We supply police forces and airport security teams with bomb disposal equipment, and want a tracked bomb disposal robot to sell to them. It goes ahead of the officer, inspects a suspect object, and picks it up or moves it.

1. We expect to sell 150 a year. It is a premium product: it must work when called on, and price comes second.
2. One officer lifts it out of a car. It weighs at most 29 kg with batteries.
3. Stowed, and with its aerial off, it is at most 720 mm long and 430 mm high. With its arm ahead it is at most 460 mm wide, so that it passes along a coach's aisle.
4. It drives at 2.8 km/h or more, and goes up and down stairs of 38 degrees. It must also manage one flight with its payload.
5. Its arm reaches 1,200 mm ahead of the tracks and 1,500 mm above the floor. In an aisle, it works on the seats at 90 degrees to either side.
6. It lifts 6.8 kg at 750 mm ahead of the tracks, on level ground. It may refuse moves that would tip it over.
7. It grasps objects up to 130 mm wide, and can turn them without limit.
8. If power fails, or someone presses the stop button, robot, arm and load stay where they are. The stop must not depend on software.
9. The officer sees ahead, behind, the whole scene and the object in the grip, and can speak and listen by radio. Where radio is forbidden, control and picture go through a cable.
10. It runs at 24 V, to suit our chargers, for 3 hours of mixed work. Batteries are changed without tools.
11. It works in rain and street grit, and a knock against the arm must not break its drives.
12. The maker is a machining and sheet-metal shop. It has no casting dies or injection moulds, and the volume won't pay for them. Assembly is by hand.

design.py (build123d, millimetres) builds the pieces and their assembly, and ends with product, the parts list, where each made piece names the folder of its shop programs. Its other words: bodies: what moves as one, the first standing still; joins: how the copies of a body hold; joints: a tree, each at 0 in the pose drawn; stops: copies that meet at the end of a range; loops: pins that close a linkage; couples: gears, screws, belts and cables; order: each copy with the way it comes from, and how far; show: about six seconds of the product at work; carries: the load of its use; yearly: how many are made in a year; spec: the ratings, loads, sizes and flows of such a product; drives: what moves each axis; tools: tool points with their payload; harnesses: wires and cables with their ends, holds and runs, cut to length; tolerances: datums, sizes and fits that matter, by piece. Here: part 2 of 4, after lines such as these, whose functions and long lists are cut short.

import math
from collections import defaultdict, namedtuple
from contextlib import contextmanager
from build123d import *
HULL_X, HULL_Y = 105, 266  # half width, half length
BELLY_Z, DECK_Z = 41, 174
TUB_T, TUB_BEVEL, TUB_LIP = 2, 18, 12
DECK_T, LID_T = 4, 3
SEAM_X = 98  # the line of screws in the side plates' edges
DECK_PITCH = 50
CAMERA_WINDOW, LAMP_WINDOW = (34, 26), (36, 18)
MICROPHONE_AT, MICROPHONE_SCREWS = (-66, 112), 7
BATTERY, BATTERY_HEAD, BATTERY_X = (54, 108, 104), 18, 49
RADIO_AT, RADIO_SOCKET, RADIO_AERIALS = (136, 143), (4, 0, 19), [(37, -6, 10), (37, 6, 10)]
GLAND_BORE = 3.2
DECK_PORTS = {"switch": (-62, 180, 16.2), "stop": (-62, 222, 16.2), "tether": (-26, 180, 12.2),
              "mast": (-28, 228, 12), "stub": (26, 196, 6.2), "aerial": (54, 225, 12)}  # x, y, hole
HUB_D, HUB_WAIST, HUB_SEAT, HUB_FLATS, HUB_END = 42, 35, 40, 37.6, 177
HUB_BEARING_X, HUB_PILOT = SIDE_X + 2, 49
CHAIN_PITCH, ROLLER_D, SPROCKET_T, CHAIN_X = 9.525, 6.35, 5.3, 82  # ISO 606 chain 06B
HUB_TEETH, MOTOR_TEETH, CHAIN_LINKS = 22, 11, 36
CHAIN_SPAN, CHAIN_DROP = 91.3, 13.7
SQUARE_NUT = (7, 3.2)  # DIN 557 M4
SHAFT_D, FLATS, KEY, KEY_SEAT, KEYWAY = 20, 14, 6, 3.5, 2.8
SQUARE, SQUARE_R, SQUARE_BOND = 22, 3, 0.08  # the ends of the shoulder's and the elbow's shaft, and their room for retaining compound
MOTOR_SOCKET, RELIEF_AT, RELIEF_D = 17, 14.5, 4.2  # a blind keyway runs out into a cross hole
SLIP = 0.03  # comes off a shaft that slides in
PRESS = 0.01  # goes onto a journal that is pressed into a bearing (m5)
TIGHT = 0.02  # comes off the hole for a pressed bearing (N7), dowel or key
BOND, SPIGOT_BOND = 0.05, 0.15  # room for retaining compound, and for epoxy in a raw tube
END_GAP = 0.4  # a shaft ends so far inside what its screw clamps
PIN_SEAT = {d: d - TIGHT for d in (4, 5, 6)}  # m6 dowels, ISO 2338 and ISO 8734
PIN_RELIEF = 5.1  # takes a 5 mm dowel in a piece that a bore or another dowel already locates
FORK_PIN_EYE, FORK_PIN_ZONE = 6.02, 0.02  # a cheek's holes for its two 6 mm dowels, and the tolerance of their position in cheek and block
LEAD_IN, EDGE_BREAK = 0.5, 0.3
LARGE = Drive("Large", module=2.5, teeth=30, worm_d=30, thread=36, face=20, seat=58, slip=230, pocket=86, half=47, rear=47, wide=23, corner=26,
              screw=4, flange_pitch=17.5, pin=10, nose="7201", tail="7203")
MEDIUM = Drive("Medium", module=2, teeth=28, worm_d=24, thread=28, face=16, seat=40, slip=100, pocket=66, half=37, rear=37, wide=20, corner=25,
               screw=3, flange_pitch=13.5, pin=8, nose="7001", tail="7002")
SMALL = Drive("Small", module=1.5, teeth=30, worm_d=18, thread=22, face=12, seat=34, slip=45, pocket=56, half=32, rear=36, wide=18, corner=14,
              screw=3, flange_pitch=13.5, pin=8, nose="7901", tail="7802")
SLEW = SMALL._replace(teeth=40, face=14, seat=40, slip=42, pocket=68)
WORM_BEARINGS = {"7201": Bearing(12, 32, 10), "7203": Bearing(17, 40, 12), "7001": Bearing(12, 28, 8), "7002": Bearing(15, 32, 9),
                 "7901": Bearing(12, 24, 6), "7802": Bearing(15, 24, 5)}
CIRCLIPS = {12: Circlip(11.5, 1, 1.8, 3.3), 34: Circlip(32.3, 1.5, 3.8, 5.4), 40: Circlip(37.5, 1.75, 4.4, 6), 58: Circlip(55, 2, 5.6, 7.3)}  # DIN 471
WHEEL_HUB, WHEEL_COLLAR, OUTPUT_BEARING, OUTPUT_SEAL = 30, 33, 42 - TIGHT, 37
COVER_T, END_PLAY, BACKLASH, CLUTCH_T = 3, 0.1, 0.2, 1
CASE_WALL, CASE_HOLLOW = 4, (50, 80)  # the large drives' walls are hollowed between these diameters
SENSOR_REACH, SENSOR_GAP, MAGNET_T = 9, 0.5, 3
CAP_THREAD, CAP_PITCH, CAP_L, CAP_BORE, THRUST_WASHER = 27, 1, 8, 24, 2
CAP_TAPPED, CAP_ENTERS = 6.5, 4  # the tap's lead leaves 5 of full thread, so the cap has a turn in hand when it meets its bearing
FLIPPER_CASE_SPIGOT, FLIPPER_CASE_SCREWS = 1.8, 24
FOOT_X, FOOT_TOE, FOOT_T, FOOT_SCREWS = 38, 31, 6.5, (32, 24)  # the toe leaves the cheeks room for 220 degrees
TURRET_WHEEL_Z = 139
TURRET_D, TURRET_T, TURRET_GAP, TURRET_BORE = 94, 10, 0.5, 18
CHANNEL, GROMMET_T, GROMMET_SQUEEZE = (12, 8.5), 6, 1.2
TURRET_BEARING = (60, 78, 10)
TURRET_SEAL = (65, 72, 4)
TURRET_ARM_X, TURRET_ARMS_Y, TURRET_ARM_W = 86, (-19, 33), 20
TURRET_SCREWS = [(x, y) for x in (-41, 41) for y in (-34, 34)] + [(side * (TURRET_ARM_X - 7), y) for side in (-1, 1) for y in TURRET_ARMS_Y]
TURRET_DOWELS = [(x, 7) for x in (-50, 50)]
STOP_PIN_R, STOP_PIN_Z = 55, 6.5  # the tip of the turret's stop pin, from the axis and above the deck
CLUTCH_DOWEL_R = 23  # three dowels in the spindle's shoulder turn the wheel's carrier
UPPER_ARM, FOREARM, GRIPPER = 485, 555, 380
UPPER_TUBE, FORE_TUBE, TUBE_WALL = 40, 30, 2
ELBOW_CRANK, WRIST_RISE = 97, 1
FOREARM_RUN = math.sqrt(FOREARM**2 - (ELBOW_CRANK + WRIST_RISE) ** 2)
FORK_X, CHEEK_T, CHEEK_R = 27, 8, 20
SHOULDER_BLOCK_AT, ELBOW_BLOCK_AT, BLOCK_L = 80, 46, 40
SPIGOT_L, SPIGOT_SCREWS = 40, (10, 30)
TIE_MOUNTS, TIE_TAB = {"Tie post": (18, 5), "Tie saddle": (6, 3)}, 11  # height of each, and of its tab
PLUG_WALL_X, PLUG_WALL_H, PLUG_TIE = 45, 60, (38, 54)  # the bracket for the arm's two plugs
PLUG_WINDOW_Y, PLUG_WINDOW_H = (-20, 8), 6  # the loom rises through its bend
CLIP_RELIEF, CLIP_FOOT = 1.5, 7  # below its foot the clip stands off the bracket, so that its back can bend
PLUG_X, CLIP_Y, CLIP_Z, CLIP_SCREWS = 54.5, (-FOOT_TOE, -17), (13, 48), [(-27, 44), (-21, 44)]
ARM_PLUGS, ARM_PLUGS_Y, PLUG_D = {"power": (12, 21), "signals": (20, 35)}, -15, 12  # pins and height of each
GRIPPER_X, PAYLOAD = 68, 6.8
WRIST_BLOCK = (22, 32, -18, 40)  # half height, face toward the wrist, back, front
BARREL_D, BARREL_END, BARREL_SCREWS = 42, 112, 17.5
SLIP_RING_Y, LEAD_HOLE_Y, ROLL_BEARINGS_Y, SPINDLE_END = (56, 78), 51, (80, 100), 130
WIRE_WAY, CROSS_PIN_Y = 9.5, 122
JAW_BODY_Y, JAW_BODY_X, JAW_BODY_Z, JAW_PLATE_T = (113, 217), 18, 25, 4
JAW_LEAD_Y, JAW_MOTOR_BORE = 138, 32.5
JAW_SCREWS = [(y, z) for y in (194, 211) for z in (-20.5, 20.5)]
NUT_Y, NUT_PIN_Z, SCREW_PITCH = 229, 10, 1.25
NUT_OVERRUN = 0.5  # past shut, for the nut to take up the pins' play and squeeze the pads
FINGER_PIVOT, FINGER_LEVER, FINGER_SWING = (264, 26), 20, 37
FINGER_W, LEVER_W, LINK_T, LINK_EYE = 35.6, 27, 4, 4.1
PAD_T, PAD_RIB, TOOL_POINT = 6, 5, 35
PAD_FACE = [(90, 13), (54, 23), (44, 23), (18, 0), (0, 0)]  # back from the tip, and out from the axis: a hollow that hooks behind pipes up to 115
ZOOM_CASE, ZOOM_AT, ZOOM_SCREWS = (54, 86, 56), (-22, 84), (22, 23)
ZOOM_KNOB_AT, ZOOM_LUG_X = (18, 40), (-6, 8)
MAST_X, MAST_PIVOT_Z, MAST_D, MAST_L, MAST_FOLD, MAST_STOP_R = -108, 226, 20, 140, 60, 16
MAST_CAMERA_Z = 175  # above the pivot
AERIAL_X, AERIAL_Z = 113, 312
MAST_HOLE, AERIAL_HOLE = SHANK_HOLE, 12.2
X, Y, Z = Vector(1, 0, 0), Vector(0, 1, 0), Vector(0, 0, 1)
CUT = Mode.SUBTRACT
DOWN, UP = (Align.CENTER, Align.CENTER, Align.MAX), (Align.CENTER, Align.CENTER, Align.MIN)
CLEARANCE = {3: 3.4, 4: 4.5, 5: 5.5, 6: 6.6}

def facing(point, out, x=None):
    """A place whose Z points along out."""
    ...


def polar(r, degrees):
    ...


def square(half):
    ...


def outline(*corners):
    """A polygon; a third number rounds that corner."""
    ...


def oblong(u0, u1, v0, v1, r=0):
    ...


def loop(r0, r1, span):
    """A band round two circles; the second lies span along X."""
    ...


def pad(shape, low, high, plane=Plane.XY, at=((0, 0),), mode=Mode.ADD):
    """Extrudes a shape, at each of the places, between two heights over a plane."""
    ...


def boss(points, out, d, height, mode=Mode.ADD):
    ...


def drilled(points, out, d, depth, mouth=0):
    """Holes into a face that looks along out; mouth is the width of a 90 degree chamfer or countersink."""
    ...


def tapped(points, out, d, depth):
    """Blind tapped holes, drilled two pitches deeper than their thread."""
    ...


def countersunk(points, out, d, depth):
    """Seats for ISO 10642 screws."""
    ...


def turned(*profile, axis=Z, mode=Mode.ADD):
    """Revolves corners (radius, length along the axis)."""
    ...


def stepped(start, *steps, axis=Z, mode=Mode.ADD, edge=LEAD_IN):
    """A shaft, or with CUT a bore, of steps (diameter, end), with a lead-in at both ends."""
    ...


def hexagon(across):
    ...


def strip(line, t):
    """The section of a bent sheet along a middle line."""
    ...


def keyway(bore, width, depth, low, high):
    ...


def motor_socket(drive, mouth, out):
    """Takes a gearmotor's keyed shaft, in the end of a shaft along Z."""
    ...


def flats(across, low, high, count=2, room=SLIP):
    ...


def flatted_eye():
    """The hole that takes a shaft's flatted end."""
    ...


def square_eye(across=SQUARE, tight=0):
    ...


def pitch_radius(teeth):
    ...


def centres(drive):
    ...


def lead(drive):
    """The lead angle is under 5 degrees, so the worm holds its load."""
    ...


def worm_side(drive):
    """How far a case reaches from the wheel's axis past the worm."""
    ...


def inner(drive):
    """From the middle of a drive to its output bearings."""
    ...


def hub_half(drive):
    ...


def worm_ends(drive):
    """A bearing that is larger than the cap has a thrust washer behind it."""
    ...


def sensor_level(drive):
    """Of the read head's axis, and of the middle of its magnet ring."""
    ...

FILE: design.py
def sensor_place(drive):
    """In the wall opposite the worm; a flipper drive has the floor there, so its sensor lies beside the motor."""
    out = Y if drive is MEDIUM else -X
    return out * (drive.pocket / 2 + CASE_WALL) + Z * sensor_level(drive), out


def magnet_ring(drive):
    """Its bore, outside diameter and width."""
    return 45 if drive is SLEW else drive.seat + 3, drive.pocket + 2 * (CASE_WALL - SENSOR_REACH - SENSOR_GAP), MAGNET_T


def cover_screws(drive, z):
    return [(*polar(drive.pocket / 2 + drive.screw + 1, angle), z) for angle in (55, 125, 235, 305)]


def motor_key(drive):
    """Width and depth of the keyway for a gearmotor's shaft, to DIN 6885."""
    return (3, 1.4) if drive.pin > 8 else (2, 1)


def worm_blank(drive):
    """The worm before its thread is cut. It lies along Z, with the socket for the motor's shaft at the top."""
    root, tip = drive.worm_d - 2.5 * drive.module - 0.25, drive.worm_d + 2 * drive.module
    (start, end), nose, tail = worm_ends(drive), WORM_BEARINGS[drive.nose], WORM_BEARINGS[drive.tail]
    shoulder, collar, run_out = end - tail.width, tail.bore + 2.5, (drive.thread + tip - root) / 2
    with BuildPart() as part:
        stepped(start, (nose.bore + PRESS, start + nose.width), (min(root, nose.bore + 4.5), 0), (min(root, collar), shoulder - 4), (collar, shoulder), (tail.bore + PRESS, end))
        turned((0, -run_out), (root / 2, -run_out), (tip / 2, -drive.thread / 2), (tip / 2, drive.thread / 2), (root / 2, run_out), (0, run_out))
        motor_socket(drive, end, 1)
    return part.part


def worm(drive):
    """One start, right-handed; a groove faces +X at Z = 0."""
    r, m, step = drive.worm_d / 2, drive.module, lead(drive)
    flank = lambda rise: step / 4 + BACKLASH / 4 + rise * math.tan(math.radians(20))
    with BuildPart() as groove:
        with BuildSketch(Plane.XZ):
            add(outline((r - 1.25 * m, -flank(-1.25 * m)), (r + 1.2 * m, -flank(1.2 * m)), (r + 1.2 * m, flank(1.2 * m)), (r - 1.25 * m, flank(-1.25 * m))))
        sweep(path=Edge.make_helix(step, step, r), is_frenet=True)
    with BuildPart() as part:
        add(worm_blank(drive))
        for turn in range(-4, 4):
            with Locations((0, 0, turn * step)):
                add(groove.part, mode=CUT)
    return part.part


def make_large_worm():
    return worm(LARGE)


def make_medium_worm():
    return worm(MEDIUM)


def make_small_worm():
    return worm(SMALL)


def wheel_carrier(drive, half):
    """Journals for two bearings 6806, and the wheel's seat between a flange and a DIN 471 circlip. The groove in the seat holds the clutch ring."""
    face, shoulder, clip, seat = drive.face / 2, inner(drive), CIRCLIPS[drive.seat], drive.seat - SLIP
    stepped(-half, (WHEEL_HUB + PRESS, -shoulder), (WHEEL_COLLAR, 0.5 - shoulder), (seat, -face - clip.thick - END_PLAY), (clip.groove, -face),
            (seat, 2 - face), (drive.seat - 2 * CLUTCH_T, face - 2), (seat, face), (magnet_ring(drive)[0] - BOND, face + MAGNET_T + 0.5),
            (WHEEL_COLLAR, shoulder), (WHEEL_HUB + PRESS, half))


def make_flipper_hub():
    half = hub_half(MEDIUM)
    with BuildPart() as part:
        wheel_carrier(MEDIUM, half)
        stepped(-half, (SHAFT_D, half), mode=CUT)
        keyway(SHAFT_D, KEY, KEYWAY, -half, half)
    return part.part


def worm_tunnel(drive):
    """The worm's bore with its cap thread, the motor's screws, and the sensor's hole."""
    a = centres(drive)
    drilled([(a, drive.rear)], Y, CAP_BORE, drive.rear + drive.half)
    drilled([(a, drive.rear)], Y, WORM_BEARINGS[drive.nose].outside, drive.rear + drive.half - CAP_L + 0.5)
    drilled([(a, drive.rear)], Y, WORM_BEARINGS[drive.tail].outside, drive.rear + drive.thread / 2 + 4, LEAD_IN)
    drilled([(a, -drive.half)], -Y, CAP_THREAD - CAP_PITCH, CAP_L)
    drilled([(a, -drive.half)], -Y, CAP_THREAD, CAP_TAPPED)
    tapped([(a + u, drive.rear, v) for u, v in square(drive.flange_pitch)], Y, drive.screw, 2 * drive.screw + 1.2)
    seat, out = sensor_place(drive)
    drilled([seat], out, 8, CASE_WALL + 5)


def hollowed(low, high):
    near, far = (d / 2 for d in CASE_HOLLOW)
    turned((near, low), (far, low), (far, high), (near, high), mode=CUT)


def worm_case(drive, heel):
    """The block round a wheel and its worm, open toward +Z. heel rounds it on the worm's side."""
    closed = drive.wide + COVER_T
    pad(outline((-drive.half, -drive.half, drive.corner), (worm_side(drive), -drive.half, heel), (worm_side(drive), drive.rear), (-drive.half, drive.rear, drive.corner)), -closed, drive.wide)
    top = [(0, 0, drive.wide)]
    drilled(top, Z, drive.pocket, drive.wide + inner(drive), LEAD_IN)
    drilled([(0, 0, -inner(drive))], Z, OUTPUT_BEARING, 7, LEAD_IN)  # bearing 6806
    drilled(top, Z, OUTPUT_SEAL, 3 * closed)
    tapped(cover_screws(drive, drive.wide), Z, drive.screw, 2 * drive.screw + 0.2)
    worm_tunnel(drive)
    if drive is LARGE:
        hollowed(-closed, -inner(drive) - CASE_WALL)


def spigot(tube, start, centre=0):
    """A hollow plug along Y, onto which a square tube is bonded and screwed."""
    half = tube / 2 - TUBE_WALL - SPIGOT_BOND
    pad(oblong(centre - half, centre + half, start, start + SPIGOT_L), -half, half)
    drilled([(centre, start + SPIGOT_L)], Y, tube - 16, SPIGOT_L - 2)
    drilled([(centre, start + y, half) for y in SPIGOT_SCREWS], Z, 5, tube)


def make_flipper_case():
    """Its spigot centres it in the side plate, in line with the hubs."""
    back = MEDIUM.wide + COVER_T
    tip, pilot = -back - FLIPPER_CASE_SPIGOT, (HUB_PILOT - SLIP) / 2
    with BuildPart() as part:
        worm_case(MEDIUM, 2)
        turned((HUB_D / 2, -back), (pilot, -back), (pilot, tip + 0.3), (pilot - 0.3, tip), (HUB_D / 2, tip))
        tapped([(u, v, -back) for u, v in square(FLIPPER_CASE_SCREWS)], -Z, 5, 7.5)
    return part.part


def make_shoulder_case():
    """Stands on the turret on a foot."""
    sole = worm_side(LARGE)
    with BuildPart() as part:
        worm_case(LARGE, 0)
        for low, high in ((-FOOT_X, -LARGE.wide), (LARGE.wide, FOOT_X)):
            pad(oblong(sole - FOOT_T, sole, -FOOT_TOE, FOOT_TOE), low, high)
        drilled([(sole, a * FOOT_SCREWS[1], b * FOOT_SCREWS[0]) for a, b in square(1)], X, CLEARANCE[6], FOOT_T)
    return part.part


def make_elbow_case():
    with BuildPart() as part:
        worm_case(LARGE, 6)
        spigot(UPPER_TUBE, LARGE.rear)
    return part.part


def make_wrist_case():
    with BuildPart() as part:
        worm_case(SMALL, 2)
        spigot(FORE_TUBE, SMALL.rear, -WRIST_RISE)
    return part.part


TURRET_TOP = TURRET_WHEEL_Z - DECK_Z + DECK_T  # the deck's underside in the turret drive's frame, whose Z points down
TURRET_PLATE = TURRET_TOP + 13.5


def make_turret_case():
    """Four arms lead the shoulder's moment out to the side plates, past the thin deck."""
    wall, plate, floor = SLEW.pocket / 2 + CASE_WALL, TURRET_PLATE, 21
    root, edges = worm_side(SLEW), [y + k * TURRET_ARM_W / 2 for y in TURRET_ARMS_Y for k in (-1, 1)]
    side = [(root, -43, 4), (root, edges[0], 9.5), (TURRET_ARM_X, edges[0], 5), (TURRET_ARM_X, edges[1], 5), (root, edges[1], 9.5),
            (root, edges[2], 9.5), (TURRET_ARM_X, edges[2], 5), (TURRET_ARM_X, edges[3], 5)]
    with BuildPart() as part:
        pad(outline(*side, *[(-u, v, r) for u, v, r in side[::-1]]), TURRET_TOP, plate)
        with BuildSketch(Plane.XY.offset(plate)) as body:
            Circle(wall)
            add(oblong(0, worm_side(SLEW), -SLEW.half, SLEW.rear))
            fillet([v for v in body.vertices() if 0 < v.X < wall], 6.5)
        extrude(amount=floor - plate)
        top = [(0, 0, TURRET_TOP)]
        drilled(top, -Z, TURRET_BEARING[1], TURRET_BEARING[2], LEAD_IN)
        drilled(top, -Z, SLEW.pocket, floor - 6 - TURRET_TOP)
        drilled(top, -Z, 32, floor - 2 - TURRET_TOP)  # lip seal
        drilled(top, -Z, 28, floor - TURRET_TOP)
        tapped([(x, y, TURRET_TOP) for x, y in TURRET_SCREWS], -Z, 6, 9.6)
        drilled([(x, y, TURRET_TOP) for x, y in TURRET_DOWELS], -Z, PIN_SEAT[5], 7, 0.3)
        worm_tunnel(SLEW)
    return part.part


def cover(drive):
    """Z = 0 is the middle of the drive."""
    top, half = drive.wide + COVER_T, drive.half
    with BuildPart() as part:
        pad(oblong(-half, half, -half, half, drive.corner), drive.wide, top)
        boss([(0, 0, inner(drive))], Z, drive.pocket - SLIP, drive.wide - inner(drive))
        chamfer(part.edges().group_by(Axis.Z)[0], LEAD_IN)
        drilled([(0, 0, inner(drive))], -Z, OUTPUT_BEARING, 7, LEAD_IN)  # bearing 6806
        drilled([(0, 0, top)], Z, OUTPUT_SEAL, top, LEAD_IN)
        countersunk(cover_screws(drive, top), Z, drive.screw, COVER_T)
        if drive is LARGE:
            hollowed(inner(drive), drive.wide)
    return part.part


def make_large_cover():
    return cover(LARGE)


def make_medium_cover():
    return cover(MEDIUM)


def make_small_cover():
    return cover(SMALL)


def make_worm_cap():
    """M27 x 1, behind a plain nose; a pin spanner sets the preload of the worm's bearings, and thread-locking compound holds and seals it. Z = 0 is the case's face."""
    with BuildPart() as part:
        stepped(-CAP_L, (23.5, -CAP_ENTERS), (CAP_THREAD, 2))
        drilled([(0, 0, -CAP_L)], -Z, 18, 1.5)
        drilled([(-8, 0, 2), (8, 0, 2)], Z, 3.2, 3)
    return part.part


CLUTCH_DOWELS = [Vector(*polar(CLUTCH_DOWEL_R, 120 * k), TURRET_TOP + TURRET_BEARING[2]) for k in range(3)]
LOCK_NUT_AT = SLEW.face / 2 + END_PLAY
STOP_PIN_AT = TURRET_TOP - DECK_T - STOP_PIN_Z


def make_turret_spindle():
    """Hollow for the arm's harness, which leaves by a channel in the flange. It is drawn in the turret drive's frame.
    A pin in the flange's rim passes over the deck's button screws, and meets two raised cap screws before a slipping clutch can wind up the loom."""
    under = TURRET_TOP - DECK_T - TURRET_GAP
    top = under - TURRET_T
    with BuildPart() as part:
        stepped(top, (TURRET_D, under), (TURRET_SEAL[0], TURRET_TOP), (TURRET_BEARING[0], TURRET_TOP + TURRET_BEARING[2] - 0.2), (WHEEL_HUB - SLIP, 14.5), (25, 22))
        turned((0, top), (TURRET_BORE / 2, top), (TURRET_BORE / 2, 20), (TURRET_BORE / 2 + 2, 22), (0, 22), mode=CUT)
        pad(oblong(-TURRET_D, 0, -CHANNEL[0] / 2, CHANNEL[0] / 2), top, top + CHANNEL[1], mode=CUT)
        drilled([p - Z * 0.2 for p in CLUTCH_DOWELS], Z, PIN_SEAT[5], 6, 0.3)
        drilled([(0, -TURRET_D / 2, STOP_PIN_AT)], -Y, PIN_SEAT[5], 12.5, 0.3)
        drilled([(a * FOOT_SCREWS[0], b * FOOT_SCREWS[1], top) for a, b in square(1)], -Z, 6, TURRET_T)
    return part.part


def make_turret_grommet():
    """Slit, to go round the loom, which is bedded in it with silicone. It is higher than the spindle's channel, so that the shoulder's foot squeezes it shut."""
    with BuildPart() as part:
        Box(CHANNEL[0], CHANNEL[1] + GROMMET_SQUEEZE, GROMMET_T, align=UP)
        drilled([(0, 0)], -Z, 6.4, GROMMET_T)
        pad(oblong(0, CHANNEL[0], -0.2, 0.2), 0, GROMMET_T, mode=CUT)
    return part.part


def make_turret_spacer():
    """A thick disc, through which the lock nut clamps the turret's bearing against the arm's moment. Its sleeve carries the clutch ring and the wheel,
    and is longer than the wheel, so the nut doesn't lock the clutch. Its bore centres it, and the dowels only drive it: one alone bears the clutch's slip at 90 MPa."""
    start, face, seat = TURRET_TOP + TURRET_BEARING[2], SLEW.face / 2, SLEW.seat - SLIP
    with BuildPart() as part:
        stepped(start, (TURRET_SEAL[0], -face - MAGNET_T - 1), (magnet_ring(SLEW)[0] - BOND, -face), (seat, 2 - face), (SLEW.seat - 2 * CLUTCH_T, face - 2), (seat, LOCK_NUT_AT))
        stepped(start, (WHEEL_HUB, LOCK_NUT_AT), mode=CUT)
        drilled(CLUTCH_DOWELS, -Z, PIN_RELIEF, 5, 0.3)
    return part.part


# ---------------------------------------------------------------- arm

def make_joint_shaft():
    """Its square ends are bedded in the cheeks with retaining compound."""
    end = FORK_X + CHEEK_T - END_GAP
    with BuildPart() as part:
        wheel_carrier(LARGE, FORK_X)
        pad(square_eye(SQUARE - SQUARE_BOND), -end, end)
        drilled([(*polar(22, 22.5 + 45 * k), inner(LARGE)) for k in range(8)], Z, 9, 2 * inner(LARGE))
        for side in (-1, 1):
            turned((SQUARE / 2 - LEAD_IN, side * end), (WHEEL_HUB / 2, side * end), (WHEEL_HUB / 2, side * (end - 1.5)), mode=CUT)
            tapped([(0, 0, side * end)], side * Z, 6, 12)
    return part.part


WRIST_EYE_T, WRIST_FLATS_ROOM = 10, 0.07  # the block's eye, and the room of the shaft's milled flats in it
WRIST_FACE = GRIPPER_X - WRIST_BLOCK[1]  # of the wrist block, from the middle of the arm


def make_wrist_shaft():
    half, end = hub_half(SMALL), WRIST_FACE + WRIST_EYE_T - END_GAP
    with BuildPart() as part:
        wheel_carrier(SMALL, half)
        stepped(-end, (SHAFT_D - SLIP / 3, -WRIST_FACE), (27, 1 - half))
        flats(FLATS, -end, -WRIST_FACE, room=WRIST_FLATS_ROOM)
        tapped([(0, 0, -end)], -Z, 6, 12)
        drilled([(0, 0, half)], Z, 20, 2 * half)
    return part.part


def block_screws(tube):
    """Along and across a fork block."""
    return [(y, x) for y in (7, BLOCK_L - 7) for x in (6 - tube / 2, tube / 2 - 6)]


def block_dowels(tube):
    return [(BLOCK_L / 2, x) for x in (6 - tube / 2, tube / 2 - 6)]


SHOULDER_TIE_AT, DOWEL_DEPTH, CHEEK_NOSE = 94, 9, CHEEK_R - 0.5


def make_shoulder_cheek():
    """The screw in its nose shuts the hole through which the square is filled with retaining compound."""
    with BuildPart() as part:
        pad(outline((0, -CHEEK_R), (SHOULDER_BLOCK_AT + BLOCK_L, -CHEEK_R, 3), (SHOULDER_BLOCK_AT + BLOCK_L, CHEEK_R, 3), (0, CHEEK_R)), 0, CHEEK_T)
        Cylinder(CHEEK_R, CHEEK_T, align=UP)
        pad(square_eye(), 0, CHEEK_T, mode=CUT)
        drilled([(SHOULDER_BLOCK_AT + u, v) for u, v in block_screws(UPPER_TUBE)], -Z, CLEARANCE[6], CHEEK_T)
        drilled([(SHOULDER_BLOCK_AT + u, v) for u, v in block_dowels(UPPER_TUBE)], -Z, FORK_PIN_EYE, CHEEK_T)
        pad(loop(9, 9, 34), 0, CHEEK_T, at=[(34, 0)], mode=CUT)
        drilled([(SHOULDER_TIE_AT + TIE_TAB, 0)], -Z, 4, CHEEK_T)
        pad(oblong(-2 * CHEEK_R, -CHEEK_NOSE, -CHEEK_R, CHEEK_R), 0, CHEEK_T, mode=CUT)
        drilled([(-CHEEK_NOSE, 0, CHEEK_T / 2)], -X, 4, CHEEK_NOSE)
    return part.part


def make_elbow_cheek():
    """Cranked, so that the forearm folds flat over the elbow's motor."""
    end, half = ELBOW_BLOCK_AT + BLOCK_L, FORE_TUBE / 2
    with BuildPart() as part:
        pad(outline(polar(CHEEK_R, -42), (end, ELBOW_CRANK - half, 10), (end, ELBOW_CRANK + half, 3), (ELBOW_BLOCK_AT - 12, ELBOW_CRANK + half, 14), polar(CHEEK_R, 148)), 0, CHEEK_T)
        Cylinder(CHEEK_R, CHEEK_T, align=UP)
        pad(square_eye(), 0, CHEEK_T, mode=CUT)
        drilled([(ELBOW_BLOCK_AT + u, ELBOW_CRANK + v) for u, v in block_screws(FORE_TUBE)], -Z, CLEARANCE[6], CHEEK_T)
        drilled([(ELBOW_BLOCK_AT + u, ELBOW_CRANK + v) for u, v in block_dowels(FORE_TUBE)], -Z, FORK_PIN_EYE, CHEEK_T)
        pad(loop(12, 15, 42), 0, CHEEK_T, at=[Rot(0, 0, 58) * Pos(35, 0)], mode=CUT)
        drilled([(ELBOW_BLOCK_AT + BLOCK_L / 2, ELBOW_CRANK)], -Z, 4, CHEEK_T)
    return part.part


def fork_block(tube):
    """Joins two cheeks to a tube. Y runs along the tube, Z along the joint's axis."""
    with BuildPart() as part:
        pad(oblong(-tube / 2, tube / 2, 0, BLOCK_L), -FORK_X, FORK_X)
        spigot(tube, BLOCK_L)
        drilled([(0, BLOCK_L + SPIGOT_L)], Y, tube - 16, BLOCK_L + SPIGOT_L - 8)
        for side in (-1, 1):
            tapped([(x, y, side * FORK_X) for y, x in block_screws(tube)], side * Z, 6, 13.5)
            drilled([(x, y, side * FORK_X) for y, x in block_dowels(tube)], side * Z, PIN_SEAT[6], DOWEL_DEPTH, 0.3)
    return part.part


def make_shoulder_block():
    return fork_block(UPPER_TUBE)


def make_elbow_block():
    return fork_block(FORE_TUBE)


UPPER_TUBE_Y = (SHOULDER_BLOCK_AT + BLOCK_L, UPPER_ARM - LARGE.rear)
FORE_TUBE_Y = (ELBOW_BLOCK_AT + BLOCK_L, FOREARM_RUN - SMALL.rear)
ELBOW_TIE_AT = UPPER_ARM - 95


def tube_screws(ends):
    return [ends[0] + y for y in SPIGOT_SCREWS] + [ends[1] - y for y in SPIGOT_SCREWS]


def arm_tube(size, ends):
    """Y is the distance from the link's first joint."""
    half = size / 2
    pad(oblong(-half, half, -half, half, TUBE_WALL), -ends[1], -ends[0], Plane.XZ)
    pad(oblong(TUBE_WALL - half, half - TUBE_WALL, TUBE_WALL - half, half - TUBE_WALL), -ends[1], -ends[0], Plane.XZ, mode=CUT)
    drilled([(half, y) for y in tube_screws(ends)], X, CLEARANCE[5], size)


def make_upper_arm_tube():
    with BuildPart() as part:
        arm_tube(UPPER_TUBE, UPPER_TUBE_Y)
        drilled([(-UPPER_TUBE / 2, ELBOW_TIE_AT - TIE_TAB)], -X, 4, TUBE_WALL)
    return part.part


def make_forearm_tube():
    with BuildPart() as part:
        arm_tube(FORE_TUBE, FORE_TUBE_Y)
    return part.part


def tie_mount(height, tab):
    """A bridge for a cable tie; the cable lies along X, over the screw's tab."""
    with BuildPart() as part:
        pad(oblong(-5, TIE_TAB + 5, -5, 5, 2), 0, tab)
        pad(oblong(-5, 5, -5, 5, 2), 0, height)
        pad(oblong(-2.2, 2.2, -5, 5), height - 4, height - 2, mode=CUT)
        drilled([(TIE_TAB, 0)], -Z, CLEARANCE[4], tab)
    return part.part


def make_tie_post():
    return tie_mount(*TIE_MOUNTS["Tie post"])


def make_tie_saddle():
    return tie_mount(*TIE_MOUNTS["Tie saddle"])


SPEAKER_AT, SPEAKER_SCREWS, SPEAKER_PLATE_T = (-62, 20), 45, 4


def make_speaker_plate():
    """The origin is on the turret's axis."""
    with BuildPart() as part:
        pad(outline((-26.5, -FOOT_TOE, 2), (-26.5, 33, 2), (-50, 72, 6), (-78, 72, 6), (-78, -FOOT_TOE, 6)), 0, SPEAKER_PLATE_T)
        drilled([(-FOOT_SCREWS[0], y) for y in (-FOOT_SCREWS[1], FOOT_SCREWS[1])], -Z, CLEARANCE[6], SPEAKER_PLATE_T)
        drilled([(SPEAKER_AT[0], SPEAKER_AT[1] + y) for y in (-SPEAKER_SCREWS, SPEAKER_SCREWS)], -Z, 4, SPEAKER_PLATE_T)
    return part.part


PLUG_BRACKET_LINE = [(26.5, TUB_T / 2), (PLUG_WALL_X - TUB_T / 2, TUB_T / 2), (PLUG_WALL_X - TUB_T / 2, PLUG_WALL_H)]


def make_plug_bracket():
    """Carries the two plugs at which the arm comes off, and the tie below the shoulder's cable loop. The origin is on the turret's axis."""
    with BuildPart() as part:
        pad(strip(PLUG_BRACKET_LINE, TUB_T), -PLUG_TIE[0] - 9, FOOT_TOE, Plane.XZ)
        pad(outline((-FOOT_TOE, CLIP_Z[1]), (PLUG_TIE[0] - 21, CLIP_Z[1]), (PLUG_TIE[0] - 9, PLUG_WALL_H), (-FOOT_TOE, PLUG_WALL_H)), 0, PLUG_WALL_X, Plane.YZ, mode=CUT)
        pad(oblong(*PLUG_WINDOW_Y, 0, PLUG_WINDOW_H), FOOT_X, PLUG_WALL_X, Plane.YZ, mode=CUT)
        drilled([(FOOT_SCREWS[0], y) for y in (-FOOT_SCREWS[1], FOOT_SCREWS[1])], -Z, CLEARANCE[6], TUB_T)
        ties = [(PLUG_TIE[0] + y, PLUG_TIE[1]) for y in (-4.5, 4.5)] + [(ARM_PLUGS_Y, PLUG_WINDOW_H + 5)]
        drilled([(PLUG_WALL_X, *p) for p in ties + CLIP_SCREWS], X, CLEARANCE[3], TUB_T)
    return part.part


def make_plug_clip():
    """The loom's two sockets snap into it. The origin is the bracket's."""
    with BuildPart() as part:
        pad(oblong(*CLIP_Y, *CLIP_Z, 1), PLUG_WALL_X, PLUG_X + 2, Plane.YZ)
        pad(oblong(*CLIP_Y, CLIP_Z[0], CLIP_Z[1] - CLIP_FOOT), PLUG_WALL_X, PLUG_WALL_X + CLIP_RELIEF, Plane.YZ, mode=CUT)
        drilled([(PLUG_X, CLIP_Y[1], z) for _, z in ARM_PLUGS.values()], Y, PLUG_D, CLIP_Y[1] - CLIP_Y[0])
        drilled([(PLUG_WALL_X, *p) for p in CLIP_SCREWS], -X, 2.3, 10)
    return part.part


# ---------------------------------------------------------------- gripper

GRIPPER_CAMERA_Y, GRIPPER_CAMERA_SCREWS, GRIPPER_CAMERA_TOE, GRIPPER_CAMERA_SOCKET = 254, (-15, 15), 22, (-11, 0, 10)
WRIST_TIE_AT = (-5, -12.5)  # far enough from the wrist's case for the cable loop to turn
ROLL_MOTOR_SCREWS = [polar(13, 45 + 90 * k) for k in range(4)]
JAW_MOTOR_SCREWS = square(14.3)
LEVER_PIN = polar(FINGER_LEVER, -90 - FINGER_SWING / 2)  # from the finger's pivot, when shut

LINK = Vector(FINGER_PIVOT) + Vector(LEVER_PIN) - Vector(NUT_Y, NUT_PIN_Z)
NUT_STROKE = -2 * LEVER_PIN[0]


def make_wrist_block():
    """Sits on the wrist shaft's flats, encloses the roll motor, and carries the zoom camera on a lug."""
    half, face, back, front = WRIST_BLOCK
    with BuildPart() as part:
        pad(oblong(-half, face, back, front), -half, half)
        pad(oblong(*ZOOM_LUG_X, 4, 32, 3), half, ZOOM_AT[1] - ZOOM_CASE[2] / 2)
        drilled([(0, front)], Y, 33, front - back, LEAD_IN)
        drilled([(-half, 0)], -X, 22, half + face - WRIST_EYE_T, LEAD_IN)
        pad(flatted_eye(), face - WRIST_EYE_T, face, Plane.YZ, mode=CUT)
        tapped([(x, front, z) for x, z in square(BARREL_SCREWS)], Y, 4, 11)
        drilled([(ZOOM_LUG_X[1], *ZOOM_KNOB_AT)], X, 6, 20)
        tapped([(WRIST_TIE_AT[0] - TIE_TAB, WRIST_TIE_AT[1], -half)], -Z, 4, 6.5)
    return part.part


def make_roll_barrel():
    half, front = WRIST_BLOCK[0], WRIST_BLOCK[3]
    clip = ROLL_BEARINGS_Y[1] + 7
    with BuildPart() as part:
        stepped(front - 3, (33 - SLIP, front), (BARREL_D, BARREL_END), axis=Y)
        pad(oblong(-half, half, -half, half, 4), -front - 6, -front, Plane.XZ)
        stepped(front - 3, (19, front + 2), (33, SLIP_RING_Y[0]), (35 + BOND, ROLL_BEARINGS_Y[0]), (37, clip), (39, clip + 1.6), (37, BARREL_END), axis=Y, mode=CUT)  # bearings 6805, DIN 472 groove
        drilled([(x, front + 6, z) for x, z in square(BARREL_SCREWS)], Y, CLEARANCE[4], 6)
        drilled([(x, front - 3, z) for x, z in ROLL_MOTOR_SCREWS], -Y, CLEARANCE[3], 5)
        drilled([(-BARREL_D / 2, LEAD_HOLE_Y)], -X, 7, 6)  # the slip ring's leads go in ahead of it, and out here
    return part.part


def make_roll_spindle():
    start = WRIST_BLOCK[3] + 3
    with BuildPart() as part:
        stepped(start, (15 - BOND, ROLL_BEARINGS_Y[0]), (25 + PRESS, ROLL_BEARINGS_Y[0] + 7), (28, ROLL_BEARINGS_Y[1]), (25 + PRESS, JAW_BODY_Y[0] - 1), (25 - SLIP, SPINDLE_END))
        motor_socket(SMALL, start, -1)
        drilled([(0, y, SPINDLE_END) for y in (-WIRE_WAY, WIRE_WAY)], Z, 3.8, SPINDLE_END - ROLL_BEARINGS_Y[0])
        drilled([(12.5, 0, CROSS_PIN_Y)], X, PIN_SEAT[5], 25)
    return part.part


def make_jaw_body():
    """Holds the jaw motor, which goes in from the front, and turns with the roll spindle."""
    back, front = JAW_BODY_Y
    side = [(back, 15), (SPINDLE_END - 2, JAW_BODY_X, 10), (front - 39, JAW_BODY_X, 10), (front - 28, JAW_BODY_Z, 6), (front, JAW_BODY_Z)]
    with BuildPart() as part:
        pad(outline(*side, *[(c[0], -c[1], *c[2:]) for c in side[::-1]]), -JAW_BODY_X, JAW_BODY_X, Plane.YZ)
        drilled([(0, back)], -Y, 25, front - back, LEAD_IN)
        drilled([(0, front)], Y, JAW_MOTOR_BORE, front - SPINDLE_END, LEAD_IN)
        tapped([(x, front, z) for x, z in JAW_MOTOR_SCREWS], Y, 3, 8)
        drilled([(JAW_BODY_X, y, z) for y, z in JAW_SCREWS], X, 4, 2 * JAW_BODY_X)
        drilled([(JAW_BODY_X, CROSS_PIN_Y)], X, 5, 2 * JAW_BODY_X)
        drilled([(-JAW_BODY_X, JAW_LEAD_Y)], -X, 7, 4)  # the camera's leads
    return part.part


def make_jaw_plate():
    """Carries the fingers' pivots; its slots guide the nut's pins, and stop them when the jaws are open. Shut, the pads meet first."""
    y, z = FINGER_PIVOT
    with BuildPart() as part:
        side = [(JAW_BODY_Y[1] - 29, JAW_BODY_Z + 1, 4), (JAW_BODY_Y[1] + 3, JAW_BODY_Z + 1, 20), (y + 9, z + 13, 9)]
        pad(outline(*side, *[(u, -v, r) for u, v, r in side[::-1]]), 0, JAW_PLATE_T)
        pad(oblong(JAW_BODY_Y[1] - 23, JAW_BODY_Y[1], -13, 13, 6), 0, JAW_PLATE_T, mode=CUT)
        drilled([(GRIPPER_CAMERA_Y, v) for v in GRIPPER_CAMERA_SCREWS], -Z, 3, JAW_PLATE_T)
        drilled(JAW_SCREWS, -Z, CLEARANCE[4], JAW_PLATE_T)
        drilled([(y, z), (y, -z)], -Z, PIN_SEAT[6], JAW_PLATE_T)
        pad(loop(2.1, 2.1, NUT_OVERRUN + NUT_STROKE), 0, JAW_PLATE_T, at=[(NUT_Y - NUT_OVERRUN, v) for v in (NUT_PIN_Z, -NUT_PIN_Z)], mode=CUT)
    return part.part


def make_jaw_nut():
    """Tapped M8 along X; the links lie beside its ears."""
    with BuildPart() as part:
        pad(oblong(-6, 6, -NUT_PIN_Z - 5, NUT_PIN_Z + 5, 4), -LEVER_W / 2, LEVER_W / 2)
        pad(oblong(-6, 6, -4.5, 4.5), -FINGER_W / 2, FINGER_W / 2)
        drilled([(6, 0)], X, 8, 12)
        drilled([(0, v, LEVER_W / 2) for v in (-NUT_PIN_Z, NUT_PIN_Z)], Z, PIN_SEAT[4], LEVER_W)
    return part.part


def make_jaw_link():
    with BuildPart() as part:
        pad(loop(4.5, 4.5, LINK.length), -LINK_T / 2, LINK_T / 2)
        drilled([(0, 0, LINK_T / 2), (LINK.length, 0, LINK_T / 2)], Z, LINK_EYE, LINK_T)
    return part.part


FINGER_SOLE = [(GRIPPER - FINGER_PIVOT[0] - back, out + PAD_T - FINGER_PIVOT[1]) for back, out in PAD_FACE]  # the face that carries the pad
SOLE_CORNERS = [(*p, r) for p, r in zip(FINGER_SOLE, (0, 4, 4, 0, 0))]
PAD_SCREWS = [(Vector(FINGER_SOLE[k]) + Vector(FINGER_SOLE[k + 1])) / 2 for k in (1, 3)]
FINGER_T, PAD_SINK = 7, 3.5


def make_finger():
    """The origin is its pivot; the lever below it is thinned for the links."""
    crown, heel, tip = FINGER_SOLE[2:]
    back = [(tip[0], tip[1] + FINGER_T, 3), (heel[0] + 3, heel[1] + FINGER_T, 4), (crown[0] + 3, crown[1] + FINGER_T, 8), (30, crown[1] + FINGER_T, 40)]
    with BuildPart() as part:
        pad(outline((-8, -8, 7), (FINGER_SOLE[0][0] - 4, -8), *SOLE_CORNERS, *back, (-8, 8, 7)), -FINGER_W / 2, FINGER_W / 2)
        pad(loop(7.5, 5, FINGER_LEVER), -LEVER_W / 2, LEVER_W / 2, at=[Rot(0, 0, -90 - FINGER_SWING / 2)])
        fillet(part.edges().filter_by(Axis.Z).sort_by_distance((4.5, -8, 0))[0], 3.5)
        pad(loop(5, 3.5, 26), -FINGER_W, FINGER_W, at=[Pos(14, 0.5) * Rot(0, 0, 6)], mode=CUT)
        drilled([(0, 0, FINGER_W / 2)], Z, 6.1, FINGER_W)
        drilled([(*LEVER_PIN, LEVER_W / 2)], Z, PIN_SEAT[4], LEVER_W)
        drilled(PAD_SCREWS, -Y, 3, FINGER_T)
    return part.part


def make_finger_pad():
    """Ribbed rubber, in its finger's frame."""
    face = [Vector(u, v - PAD_T) for u, v in FINGER_SOLE]
    grooves = [facing(a + (b - a).normalized() * s, Z, b - a) for a, b in zip(face, face[1:]) for s in range(3, int((b - a).length) - 2, PAD_RIB)]
    with BuildPart() as part:
        pad(outline(*SOLE_CORNERS, *[(p.X, p.Y) for p in face[::-1]]), -FINGER_W / 2, FINGER_W / 2)
        pad(outline((-2, -0.2), (0, 1), (2, -0.2)), -FINGER_W, FINGER_W, at=grooves, mode=CUT)
        drilled(PAD_SCREWS, Y, CLEARANCE[3], PAD_T)
        drilled([p - Y * PAD_T for p in PAD_SCREWS], -Y, 6.6, PAD_SINK)
    return part.part


def zoom_screws():
    return [(a * ZOOM_SCREWS[0], b * ZOOM_SCREWS[1]) for a, b in square(1)]


def make_zoom_case():
    """Y is the camera's axis. It stands on the wrist block's lug, and a knob clamps its leg to the lug's side."""
    w, length, h = ZOOM_CASE[0] / 2, ZOOM_CASE[1], ZOOM_CASE[2] / 2
    leg = ZOOM_LUG_X[0] - ZOOM_AT[0]
    with BuildPart() as part:
        pad(oblong(-w, w, -h, h, 3), -length, 0, Plane.XZ)
        room = [(w - 3, h - 11), (w - 11, h - 3), (11 - w, h - 3), (3 - w, h - 11)]
        pad(outline(*room, *[(-u, -v) for u, v in room]), -length, -3, Plane.XZ, mode=CUT)
        pad(oblong(leg - 12, leg, 4, 32, 3), -h - 28, -h)
        drilled([(leg, ZOOM_KNOB_AT[0], ZOOM_KNOB_AT[1] - ZOOM_AT[1])], X, CLEARANCE[6], 12)
        drilled([(x, length, z) for x, z in zoom_screws()], Y, 2.3, 10)
        drilled([(0, 0, -8)], -Y, 12, 3)  # the camera's socket
        drilled([(x, 0, 8) for x in (-12, 12)], -Y, CLEARANCE[3], 3)
    return part.part


def make_zoom_bezel():
    """The camera's front, with the lens hood, the window's seat and a slot for the light bar."""
    w, h = ZOOM_CASE[0] / 2, ZOOM_CASE[2] / 2
    with BuildPart() as part:
        pad(oblong(-w, w, -h, h, 3), 0, 3)
        boss([(0, -2)], Z, 36, 7)
        drilled([(0, -2, 7)], Z, 26, 7, 3)
        drilled([(0, -2)], -Z, 30.1, 2)
        pad(oblong(-16, 16, 18.5, 24.5, 2.8), 0, 3, mode=CUT)
        drilled(zoom_screws(), -Z, CLEARANCE[3], 3)
    return part.part


# ---------------------------------------------------------------- mast and aerial

MAST_FLAT, MAST_FLAT_END = MAST_D / 2 - 2, 32
UPRIGHT_T = 5
MAST_CHEEK_X, AERIAL_SHELF = MAST_X - MAST_FLAT - UPRIGHT_T / 2, AERIAL_Z - DECK_Z - UPRIGHT_T / 2
MAST_BRACKET_LINE = [(12 - SEAM_X, UPRIGHT_T / 2), (MAST_CHEEK_X, UPRIGHT_T / 2), (MAST_CHEEK_X, MAST_PIVOT_Z - DECK_Z + 16)]
AERIAL_BRACKET_LINE = [(HULL_X, UPRIGHT_T / 2), (77, UPRIGHT_T / 2), (77, 60), (131.5, 60), (131.5, AERIAL_SHELF), (AERIAL_X - 15, AERIAL_SHELF)]


def rear_bracket(line, side, neck):
    """A bent upright whose wider foot shares two of the deck's screws."""
    foot, top = DECK_PITCH / 2 + 8, line[-1][1] + 3
    pad(strip(line, UPRIGHT_T), -foot, foot, Plane.XZ)
    for end in (-1, 1):
        pad(outline((end * foot, 14), (end * neck, 30, 6), (end * neck, top), (end * foot, top)), -2 * HULL_X, 2 * HULL_X, Plane.YZ, mode=CUT)
        drilled([(side * SEAM_X, end * DECK_PITCH / 2)], -Z, CLEARANCE[4], UPRIGHT_T)


def make_mast_bracket():
    pivot = Vector(MAST_X - MAST_FLAT, 0, MAST_PIVOT_Z - DECK_Z)
    with BuildPart() as part:
        rear_bracket(MAST_BRACKET_LINE, -1, 25)
        drilled([pivot], X, MAST_HOLE, UPRIGHT_T)
        with BuildSketch(Plane(pivot, x_dir=Y, z_dir=X)):
            with BuildLine(mode=Mode.PRIVATE):
                swing = CenterArc((0, 0), MAST_STOP_R, -89.3, MAST_FOLD - 1.4)  # less the pin's play
            SlotArc(swing, CLEARANCE[6])
        extrude(amount=-UPRIGHT_T, mode=CUT)
    return part.part


def make_aerial_bracket():
    with BuildPart() as part:
        rear_bracket(AERIAL_BRACKET_LINE, 1, 22)
        drilled([(AERIAL_X, 0, AERIAL_Z - DECK_Z)], Z, AERIAL_HOLE, UPRIGHT_T)
    return part.part


def make_mast():
    """The origin is its pivot."""
    heel = MAST_STOP_R + 8
    with BuildPart() as part:
        boss([(0, 0, -heel)], Z, MAST_D, MAST_L + heel)
        pad(oblong(-MAST_D, -MAST_FLAT, -MAST_D, MAST_D), -heel, MAST_FLAT_END, mode=CUT)
        drilled([(-MAST_FLAT, 0)], -X, 6, MAST_D)
        drilled([(-MAST_FLAT, 0, -MAST_STOP_R)], -X, PIN_SEAT[6], MAST_D)
        drilled([(-MAST_D / 2, 0, MAST_L - 9)], -X, 4, MAST_D)
    return part.part


def make_mast_yoke():
    """A socket for the mast under a fork for the camera. Z = 0 is the camera's tilt axis."""
    seat = MAST_L - MAST_CAMERA_Z
    with BuildPart() as part:
        pad(oblong(-25, 25, seat, 8, 2), -11, 11, Plane.XZ)
        pad(oblong(-21, 21, seat + 5, 20, 2), -11, 11, Plane.XZ, mode=CUT)
        pad(oblong(-13, 13, -13, 13, 9), seat - 18, seat + 2)
        drilled([(0, 0, seat - 18)], -Z, MAST_D + 0.3, 18, LEAD_IN)
        drilled([(-13, 0, seat - 9)], -X, CLEARANCE[4], 5)
        drilled([(25, 0)], X, CLEARANCE[4], 50)
    return part.part


# ---------------------------------------------------------------- bought parts

def ring(bore, outside, width):
    with BuildPart() as part:
        Cylinder(outside / 2, width, align=UP)
        Cylinder(bore / 2, width, align=UP, mode=CUT)
    return part.part


def inner_ring(bore, outside, width):
    return ring(bore, bore + 0.32 * (outside - bore), width)


def outer_ring(bore, outside, width):
    return ring(bore + 0.32 * (outside - bore) + 0.4, outside, width)


def contact_ring(size, which):
    """One ring of an angular contact bearing."""
    bore, outside, width = WORM_BEARINGS[size]
    play, mode = (0, Mode.ADD) if which is inner_ring else (0.2, CUT)
    root, crest = (bore / 2 + share * (outside - bore) for share in (0.1, 0.33))
    with BuildPart() as part:
        add(which(bore, outside, width))
        turned((root, 0.2 * width - play), (crest + play, 0.35 * width - play), (crest + play, 0.65 * width + play), (root, 0.8 * width + play), mode=mode)
    return part.part


def lip_seal(shaft, seat):
    """Its rubber jacket is 0.25 larger than its seat, to ISO 6194."""
    return ring(shaft, seat + 0.25, 4)


def circlip(bore, outside, width):
    with BuildPart() as part:
        add(ring(bore, outside, width))
        pad(oblong(0, outside, -1, 1), 0, width, mode=CUT)
    return part.part


def shaft_circlip(size):
    """DIN 471, with its lugs."""
    groove, thick, back, lug = CIRCLIPS[size]
    with BuildPart() as part:
        add(circlip(groove, groove + 2 * back, thick))
        pad(oblong(groove / 2, groove / 2 + lug, -lug / 2, lug / 2, 1), 0, thick, at=[(0, side * (1 + lug / 2)) for side in (-1, 1)])
    return part.part


def clutch_ring(drive):
    """A split band of spring steel, whose waves press on the wheel's bore; they aren't drawn"""
    return circlip(drive.seat - 2 * CLUTCH_T, drive.seat + 2 * TIGHT, drive.face - 4 - END_PLAY)


def tooth_gap(drive, z):
    """The outline that the worm's thread sweeps out of its wheel at one height."""
    m, a, r = drive.module, centres(drive), drive.module * drive.teeth / 2
    tip = drive.worm_d / 2 + 1.25 * m
    root = a - math.sqrt(tip**2 - z**2) + 0.01

    def flank(radius, side):
        reached = []
        for angle in range(-30, 31):
            x, y = polar(radius, angle)
            if (out := math.hypot(a - x, z)) <= tip:
                thread = m / 2 * math.asin(z / out) + side * (lead(drive) / 4 + BACKLASH / 2 - (out - drive.worm_d / 2) * math.tan(math.radians(20)))
                reached.append(side * (angle + math.degrees((thread - y) / r)))
        return *polar(radius, side * max(reached)), z

    left, right = ([flank(root + (r + 1.4 * m - root) * share, side) for share in (0, 0.08, 0.25, 0.5, 0.75, 1)] for side in (-1, 1))
    with BuildLine(mode=Mode.PRIVATE) as gap:
        Spline(*left)
        Line(left[-1], right[-1])
        Spline(*right[::-1])
        Line(right[0], left[0])
    return gap.wire()


def worm_wheel(drive):
    """A throated bronze wheel, right-handed; one tooth points along X."""
    half, m = drive.face / 2, drive.module
    gap = Solid.make_loft([tooth_gap(drive, (half + 0.2) * k / 2) for k in range(-2, 3)])
    with BuildPart() as part:
        Cylinder(m * (drive.teeth / 2 + 1.3), drive.face)
        Torus(centres(drive), drive.worm_d / 2 - m, mode=CUT)
        with PolarLocations(0, drive.teeth, start_angle=180 / drive.teeth):
            add(gap, mode=CUT)
        stepped(-half, (drive.seat, half), mode=CUT)
    return part.part


def screw(standard, d, length):
    """Its head bears on Z = 0, and its shank points down."""
    with BuildPart() as part:
        Cylinder(d / 2, length, align=DOWN)
        top = {"ISO4762": d, "ISO7380": 0.55 * d, "TAPPING": 0.7 * d}.get(standard, 0)
        if standard == "ISO4762":
            Cylinder(0.75 * d + 0.5, top, align=UP)
        elif standard == "ISO10642":
            Cone(d / 2, 1.12 * d, 0.62 * d, align=DOWN)
        elif top:
            r = {6: 5.25}.get(d, 0.95 * d)
            turned((0, 0), (r, 0), (r, 0.1 * d), (0.75 * r, 0.38 * d), (0.4 * d, top), (0, top))
        pad(hexagon(0.6 * d), top - 0.4 * d, top, mode=CUT)
    return part.part


def dowel(d, length):
    with BuildPart() as part:
        stepped(0, (d, length), edge=d / 10)
    return part.part


def key(length):
    """DIN 6885 A; it lies along Z, with its underside at X = 0."""
    with BuildPart() as part:
        pad(loop(KEY / 2, KEY / 2, length - KEY), 0, KEY, Plane.YZ, [Pos(0, (KEY - length) / 2) * Rot(0, 0, 90)])
    return part.part


def make_clinch_nut():
    with BuildPart() as part:
        turned((2, -0.9), (2.7, -0.9), (2.7, 0), (3.95, 0), (3.95, 2), (2, 2))
    return part.part


def make_lock_nut():
    with BuildPart() as part:
        add(ring(WHEEL_HUB, 45, 7))
        pad(oblong(20.5, 25, -2.5, 2.5), 2, 7, at=PolarLocations(0, 4).locations, mode=CUT)
    return part.part


def make_thumb_screw():
    with BuildPart() as part:
        stepped(-8, (4, 0), (8, 2), (14, 6))
        with PolarLocations(7.4, 12):
            Cylinder(1, 6, align=UP, mode=CUT)
    return part.part


def make_clamp_knob():
    with BuildPart() as part:
        stepped(-20, (6, 0), (13, 16), (30, 28))
        with PolarLocations(18, 6):
            Cylinder(5.5, 28, align=UP, mode=CUT)
    return part.part


def socket(point, out, d):
    """The receptacle of a round plug, ending at point."""
    boss([point], -out, d, 6)


def gearmotor(drive, d, length, side=None):
    """Planetary gearmotor with a square flange. Its shaft points along -Z; the socket is at its back, or on the side given."""
    half, pilot = drive.flange_pitch + drive.screw + 0.25, WORM_BEARINGS[drive.tail].outside
    with BuildPart() as part:
        stepped(-3, (pilot - SLIP, 0), (d, 0.42 * length), (d - 2, 0.42 * length + 2), (d, length - 14), (d - 1, length))
        pad(oblong(-half, half, -half, half, 3), 0, drive.screw)
        drilled(square(drive.flange_pitch), -Z, CLEARANCE[drive.screw], drive.screw)
        drilled([(0, 0, -3)], -Z, pilot - 5, 1)
        drilled([(0, 0, -3)], -Z, drive.pin + 0.05, 15)
        if side is None:
            socket((0, 0, length + 5), Z, 8)
        else:
            socket(side * (d / 2 + 3) + Z * (length - 7), side, 8)
    return part.part


GEARMOTORS = {"Flipper": (MEDIUM, 32, 104, Y), "Turret": (SMALL, 32, 84, X), "Shoulder": (LARGE, 40, 108, Y),
              "Elbow": (LARGE, 40, 108, None), "Wrist": (SMALL, 32, 90, None)}  # diameter, length, socket


def motor_shaft(drive, reach=MOTOR_SOCKET - 0.5):
    """A gearmotor's output shaft with its key."""
    width, high = motor_key(drive)
    with BuildPart() as part:
        stepped(-reach, (drive.pin - SLIP / 3, 12))
        pad(oblong(0, drive.pin / 2 + high - 0.2, -width / 2, width / 2), 2.2 - reach, 12.2 - reach)
    return part.part


TRACK_MOTOR_L, TRACK_SOCKET = 146, (24, 0, 134)


def make_track_motor():
    """Gearhead, motor, brake and encoder in a row; the flange is tapped."""
    with BuildPart() as part:
        stepped(-2, (25 - SLIP, 0), (42, 48), (40, 119), (45, 135), (42, TRACK_MOTOR_L))
        pad(oblong(-22, 22, -22, 22, 4), 0, 8)
        drilled(square(LARGE.flange_pitch), -Z, 4, 8)
        drilled([(0, 0, -2)], -Z, LARGE.pin + 0.05, 14)
        pad(oblong(15, TRACK_SOCKET[0], -5.5, 5.5), TRACK_SOCKET[2] - 10, TRACK_SOCKET[2] + 10)
    return part.part


ROLL_MOTOR_L, JAW_MOTOR_L = 76, 74


def make_roll_motor():
    with BuildPart() as part:
        stepped(-2, (19 - SLIP, 0), (32, ROLL_MOTOR_L))
        drilled(ROLL_MOTOR_SCREWS, -Z, 3, 6)
        drilled([(0, 0, -2)], -Z, SMALL.pin + 0.05, 14)
        socket((0, 0, ROLL_MOTOR_L + 3), Z, 8)
    return part.part


def make_jaw_motor():
    """A spindle drive: thrust bearings in its gearhead carry the screw's pull to the flange."""
    with BuildPart() as part:
        stepped(-5, (20, -3), (32, JAW_MOTOR_L))
        pad(oblong(-17.5, 17.5, -17.5, 17.5, 3), -3, 0)
        drilled(JAW_MOTOR_SCREWS, Z, CLEARANCE[3], 3)
        drilled([(0, 0, -5)], -Z, 8.05, 17)
    return part.part


def make_jaw_screw():
    with BuildPart() as part:
        stepped(-32, (8, 12))
    return part.part


def chain_rollers():
    """Half of the chain's rollers, from the back of the hub's sprocket to the far side of the motor's, then their mirror images."""
    on_hub = [Vector(polar(pitch_radius(HUB_TEETH), 180 - k * 360 / HUB_TEETH)) for k in range(7)]
    on_motor = [Vector(polar(pitch_radius(MOTOR_TEETH), k * 360 / MOTOR_TEETH)) + X * CHAIN_SPAN for k in (2, 1, 0)]
    gaps = CHAIN_LINKS // 2 - len(on_hub) - len(on_motor) + 2
    half = on_hub + [on_hub[-1] + (on_motor[0] - on_hub[-1]) * (k / gaps) for k in range(1, gaps)] + on_motor
    return half + [Vector(p.X, -p.Y) for p in half[-2:0:-1]]


def make_chain():
    rollers = chain_rollers()
    links = [facing(a, Z, b - a) for a, b in zip(rollers, rollers[1:] + rollers[:1])]
    plate = loop(4.1, 4.1, CHAIN_PITCH)
    with BuildPart() as part:
        boss([p - Z * 5 for p in rollers], Z, ROLLER_D, 10)
        for first, (low, high) in enumerate(((2.9, 4.2), (4.3, 5.4))):
            pad(plate, low, high, at=links[first::2])
            pad(plate, -high, -low, at=links[first::2])
    return part.part


def make_angle_sensor():
    """Read head for a magnet ring. It is screwed in to its gap, turned until its leads (+Y) lie along the ring, and locked by its nut."""
    with BuildPart() as part:
        stepped(-SENSOR_REACH, (3, -CASE_WALL), (8, 8))
        pad(hexagon(13), 0, 3)
    return part.part


def flanged_unit(window, depth):
    """Its face fills a window of the hull; its flange lies behind the wall, on Z = 0."""
    w, h = window[0] / 2, window[1] / 2
    pad(oblong(0.3 - w, w - 0.3, 0.3 - h, h - 0.3, 4), -TUB_T - 1, 0)
    pad(oblong(-w - 1.8, w + 1.8, -h - 1.8, h + 1.8, 5.5), 0, 2)
    pad(oblong(1.3 - w, w - 1.3, 1.3 - h, h - 1.3, 3.5), 2, depth)


def make_drive_camera():
    with BuildPart() as part:
        flanged_unit(CAMERA_WINDOW, 11.5)
        drilled([(0, 0, -3)], -Z, 10, 1.5, 1)
        drilled([(a * 11, b * 6, -3) for a, b in square(1)], -Z, 4, 0.5)  # infrared lamps
    return part.part


def make_lamp():
    with BuildPart() as part:
        flanged_unit(LAMP_WINDOW, 11.5)
        pad(oblong(-7.5, 7.5, -7, 7, 2), -3, -2.2, at=[(-8.5, 0), (8.5, 0)], mode=CUT)
    return part.part


def make_microphone():
    with BuildPart() as part:
        pad(oblong(-5, 5, -11, 11, 3), 0, 8)
        drilled([(0, -MICROPHONE_SCREWS), (0, MICROPHONE_SCREWS)], -Z, 3, 7)
        drilled([(0, 0)], -Z, 3.4, 1)
    return part.part


BATTERY_SOCKET = (0, 14, BATTERY[2] + 7)


def make_battery():
    w, l, h = BATTERY
    with BuildPart() as part:
        pad(oblong(-w / 2, w / 2, -l / 2, l / 2, 4), 0, h)
        top = h + BATTERY_HEAD
        pad(oblong(-w / 2, w / 2, -l / 2, BATTERY_SOCKET[1], 4), h, top)
        pad(oblong(-30, 10, top - 2, top + 5, 2), -10, 10, Plane.YZ)  # pull strap
        pad(oblong(-29, 9, top, top + 4, 1), -10, 10, Plane.YZ, mode=CUT)
    return part.part


def make_radio():
    """Z = 0 lies on the side plate's web."""
    with BuildPart() as part:
        pad(oblong(-32, 32, -14, 14, 3), 0, 16)
        pad(oblong(-6.6, 6.6, -2.5, 2.5), 0, RADIO_SOCKET[2], at=[RADIO_SOCKET[:2]])
        for at in RADIO_AERIALS:
            socket(at, X, 6)
    return part.part


PANEL_PITCH = {6: 0.75, 12: 1, 16: 1}


def panel_part(hole, *above):
    """A part whose threaded neck goes through a hole of the deck."""
    with BuildPart() as part:
        stepped(-20, (hole - 0.2, 0), *above)
    return part.part


def make_main_switch():
    with BuildPart() as part:
        add(panel_part(DECK_PORTS["switch"][2], (26, 4), (20, 10)))
        pad(oblong(-12, 12, -3, 3, 2), 10, 20)
    return part.part


def make_stop_button():
    return panel_part(DECK_PORTS["stop"][2], (22, 6), (14, 12), (24, 20))


def make_tether_socket():
    return panel_part(DECK_PORTS["tether"][2], (18, 3), (15, 14))


def make_stub_aerial():
    with BuildPart() as part:
        stepped(-13, (6, 0), (14, 12), (9, 48))
    return part.part


def make_aerial():
    """Its threaded socket hangs below Z = 0."""
    with BuildPart() as part:
        stepped(-48, (6, -42), (10, -10), (12, 0), (28, 24), (26, 180), edge=1)
    return part.part


def hex_nut(d, height=3):
    with BuildPart() as part:
        pad(hexagon(d + 3), 0, height)
        drilled([(0, 0)], -Z, d, height)
    return part.part


def make_square_nut():
    across, height = SQUARE_NUT
    with BuildPart() as part:
        Box(across, across, height, align=UP)
        drilled([(0, 0)], -Z, 4, height)
    return part.part


def make_gland():
    with BuildPart() as part:
        stepped(-6, (12, 0), (14, 13), edge=1)
        pad(hexagon(15), 0, 4)
        drilled([(0, 0, 13)], Z, GLAND_BORE, 19, 1)
    return part.part


def make_speaker():
    """A sealed box with a slotted front."""
    with BuildPart() as part:
        pad(oblong(-18, 18, -39, 39, 4), 0, 58)
        chamfer(part.edges().group_by(Axis.Z)[-1], 2)
        pad(oblong(-12, 12, -1.5, 1.5, 1), 37, 39, Plane.XZ, [(0, z) for z in range(22, 51, 7)], CUT)
        pad(oblong(-7, 7, -SPEAKER_SCREWS - 6, SPEAKER_SCREWS + 6, 5), 0, 4)
        drilled([(0, -SPEAKER_SCREWS), (0, SPEAKER_SCREWS)], -Z, CLEARANCE[4], 4)
    return part.part


def make_mast_camera():
    with BuildPart() as part:
        pad(oblong(-21, 21, -19, 21, 4), -22, 20, Plane.XZ)
        pad(oblong(-21, 21, 18, 21, 1), 0, 30, Plane.XZ)  # sun shade
        boss([(0, -20)], -Y, 20, 4)
        drilled([(0, -24)], -Y, 12, 3, 2)
        drilled([(a * 14, -20, b * 12) for a, b in square(1)], -Y, 4, 1)
        for side in (-1, 1):
            drilled([(side * 21, 0)], side * X, 4, 7)
    return part.part


def make_gripper_camera():
    """Stands on a jaw plate on Z = 0, and looks along +X, toed in toward the pads."""
    ahead, down = polar(1, -GRIPPER_CAMERA_TOE)
    sight, eye = Vector(ahead, 0, down), Vector(16, 0, 10)
    with BuildPart() as part:
        pad(oblong(-6, 6, -19, 19, 3), 0, 3)
        pad(outline((-8, 0), (eye.X + eye.Z * down / ahead, 0), (eye.X - eye.Z * down / ahead, 2 * eye.Z, 1), (-8, 2 * eye.Z, 3)), -10, 10, Plane.XZ)
        boss([eye - sight], sight, 15, 4)
        drilled([eye + sight * 3], sight, 9, 2, 1.5)
        socket(GRIPPER_CAMERA_SOCKET, -X, 6)
        drilled([(0, v) for v in GRIPPER_CAMERA_SCREWS], -Z, CLEARANCE[3], 3)
    return part.part


def make_zoom_camera():
    """The block camera inside the zoom case."""
    with BuildPart() as part:
        pad(oblong(-19, 19, -19, 17, 3), -72, -3, Plane.XZ)
        boss([(0, 72, -2)], Y, 28, 13)
        drilled([(0, 85, -2)], Y, 16, 4, 3)
        drilled([(x, 3, 8) for x in (-12, 12)], -Y, 3, 6)
        boss([(0, 3, -8)], -Y, 8, 6)
    return part.part


def make_zoom_window():
    with BuildPart() as part:
        Cylinder(15, 2, align=UP)
    return part.part


def make_light_bar():
    with BuildPart() as part:
        pad(oblong(-15.95, 15.95, -2.95, 2.95, 2.8), -2, 3)
        boss([(x, 0, 3) for x in range(-12, 13, 6)], Z, 4, 0.6)
    return part.part


def make_blanking_plug():
    with BuildPart() as part:
        stepped(-4, (22.6, 0), (25, 1.5))
    return part.part


# ---------------------------------------------------------------- putting it together
#
# Screws in metal, worm caps and the lock nut are set in medium thread locker; thumb screws and knobs go in dry.
# Screws through the hull's skin are sealed under the head, and the gear cases' covers, motors and mounting faces have liquid gasket.
# The wires are bedded in both lead bushes with neutral silicone, as in the turret's grommet.
# Worm cases are a third full of mineral lithium grease NLGI 2, which the worms' bearings and the jaw screw get too; the chains are oiled.
# No synthetic, PTFE or MoS2 grease goes in, as the worms and the screw hold by friction.

PLACES = defaultdict(list)
BODIES = defaultdict(list, hull=[])
JOINS, JOINTS, COUPLES, LOOPS, STOPS, DRIVES = [], [], [], [], [], []
ORDER = [[]]
STANDARD = {}
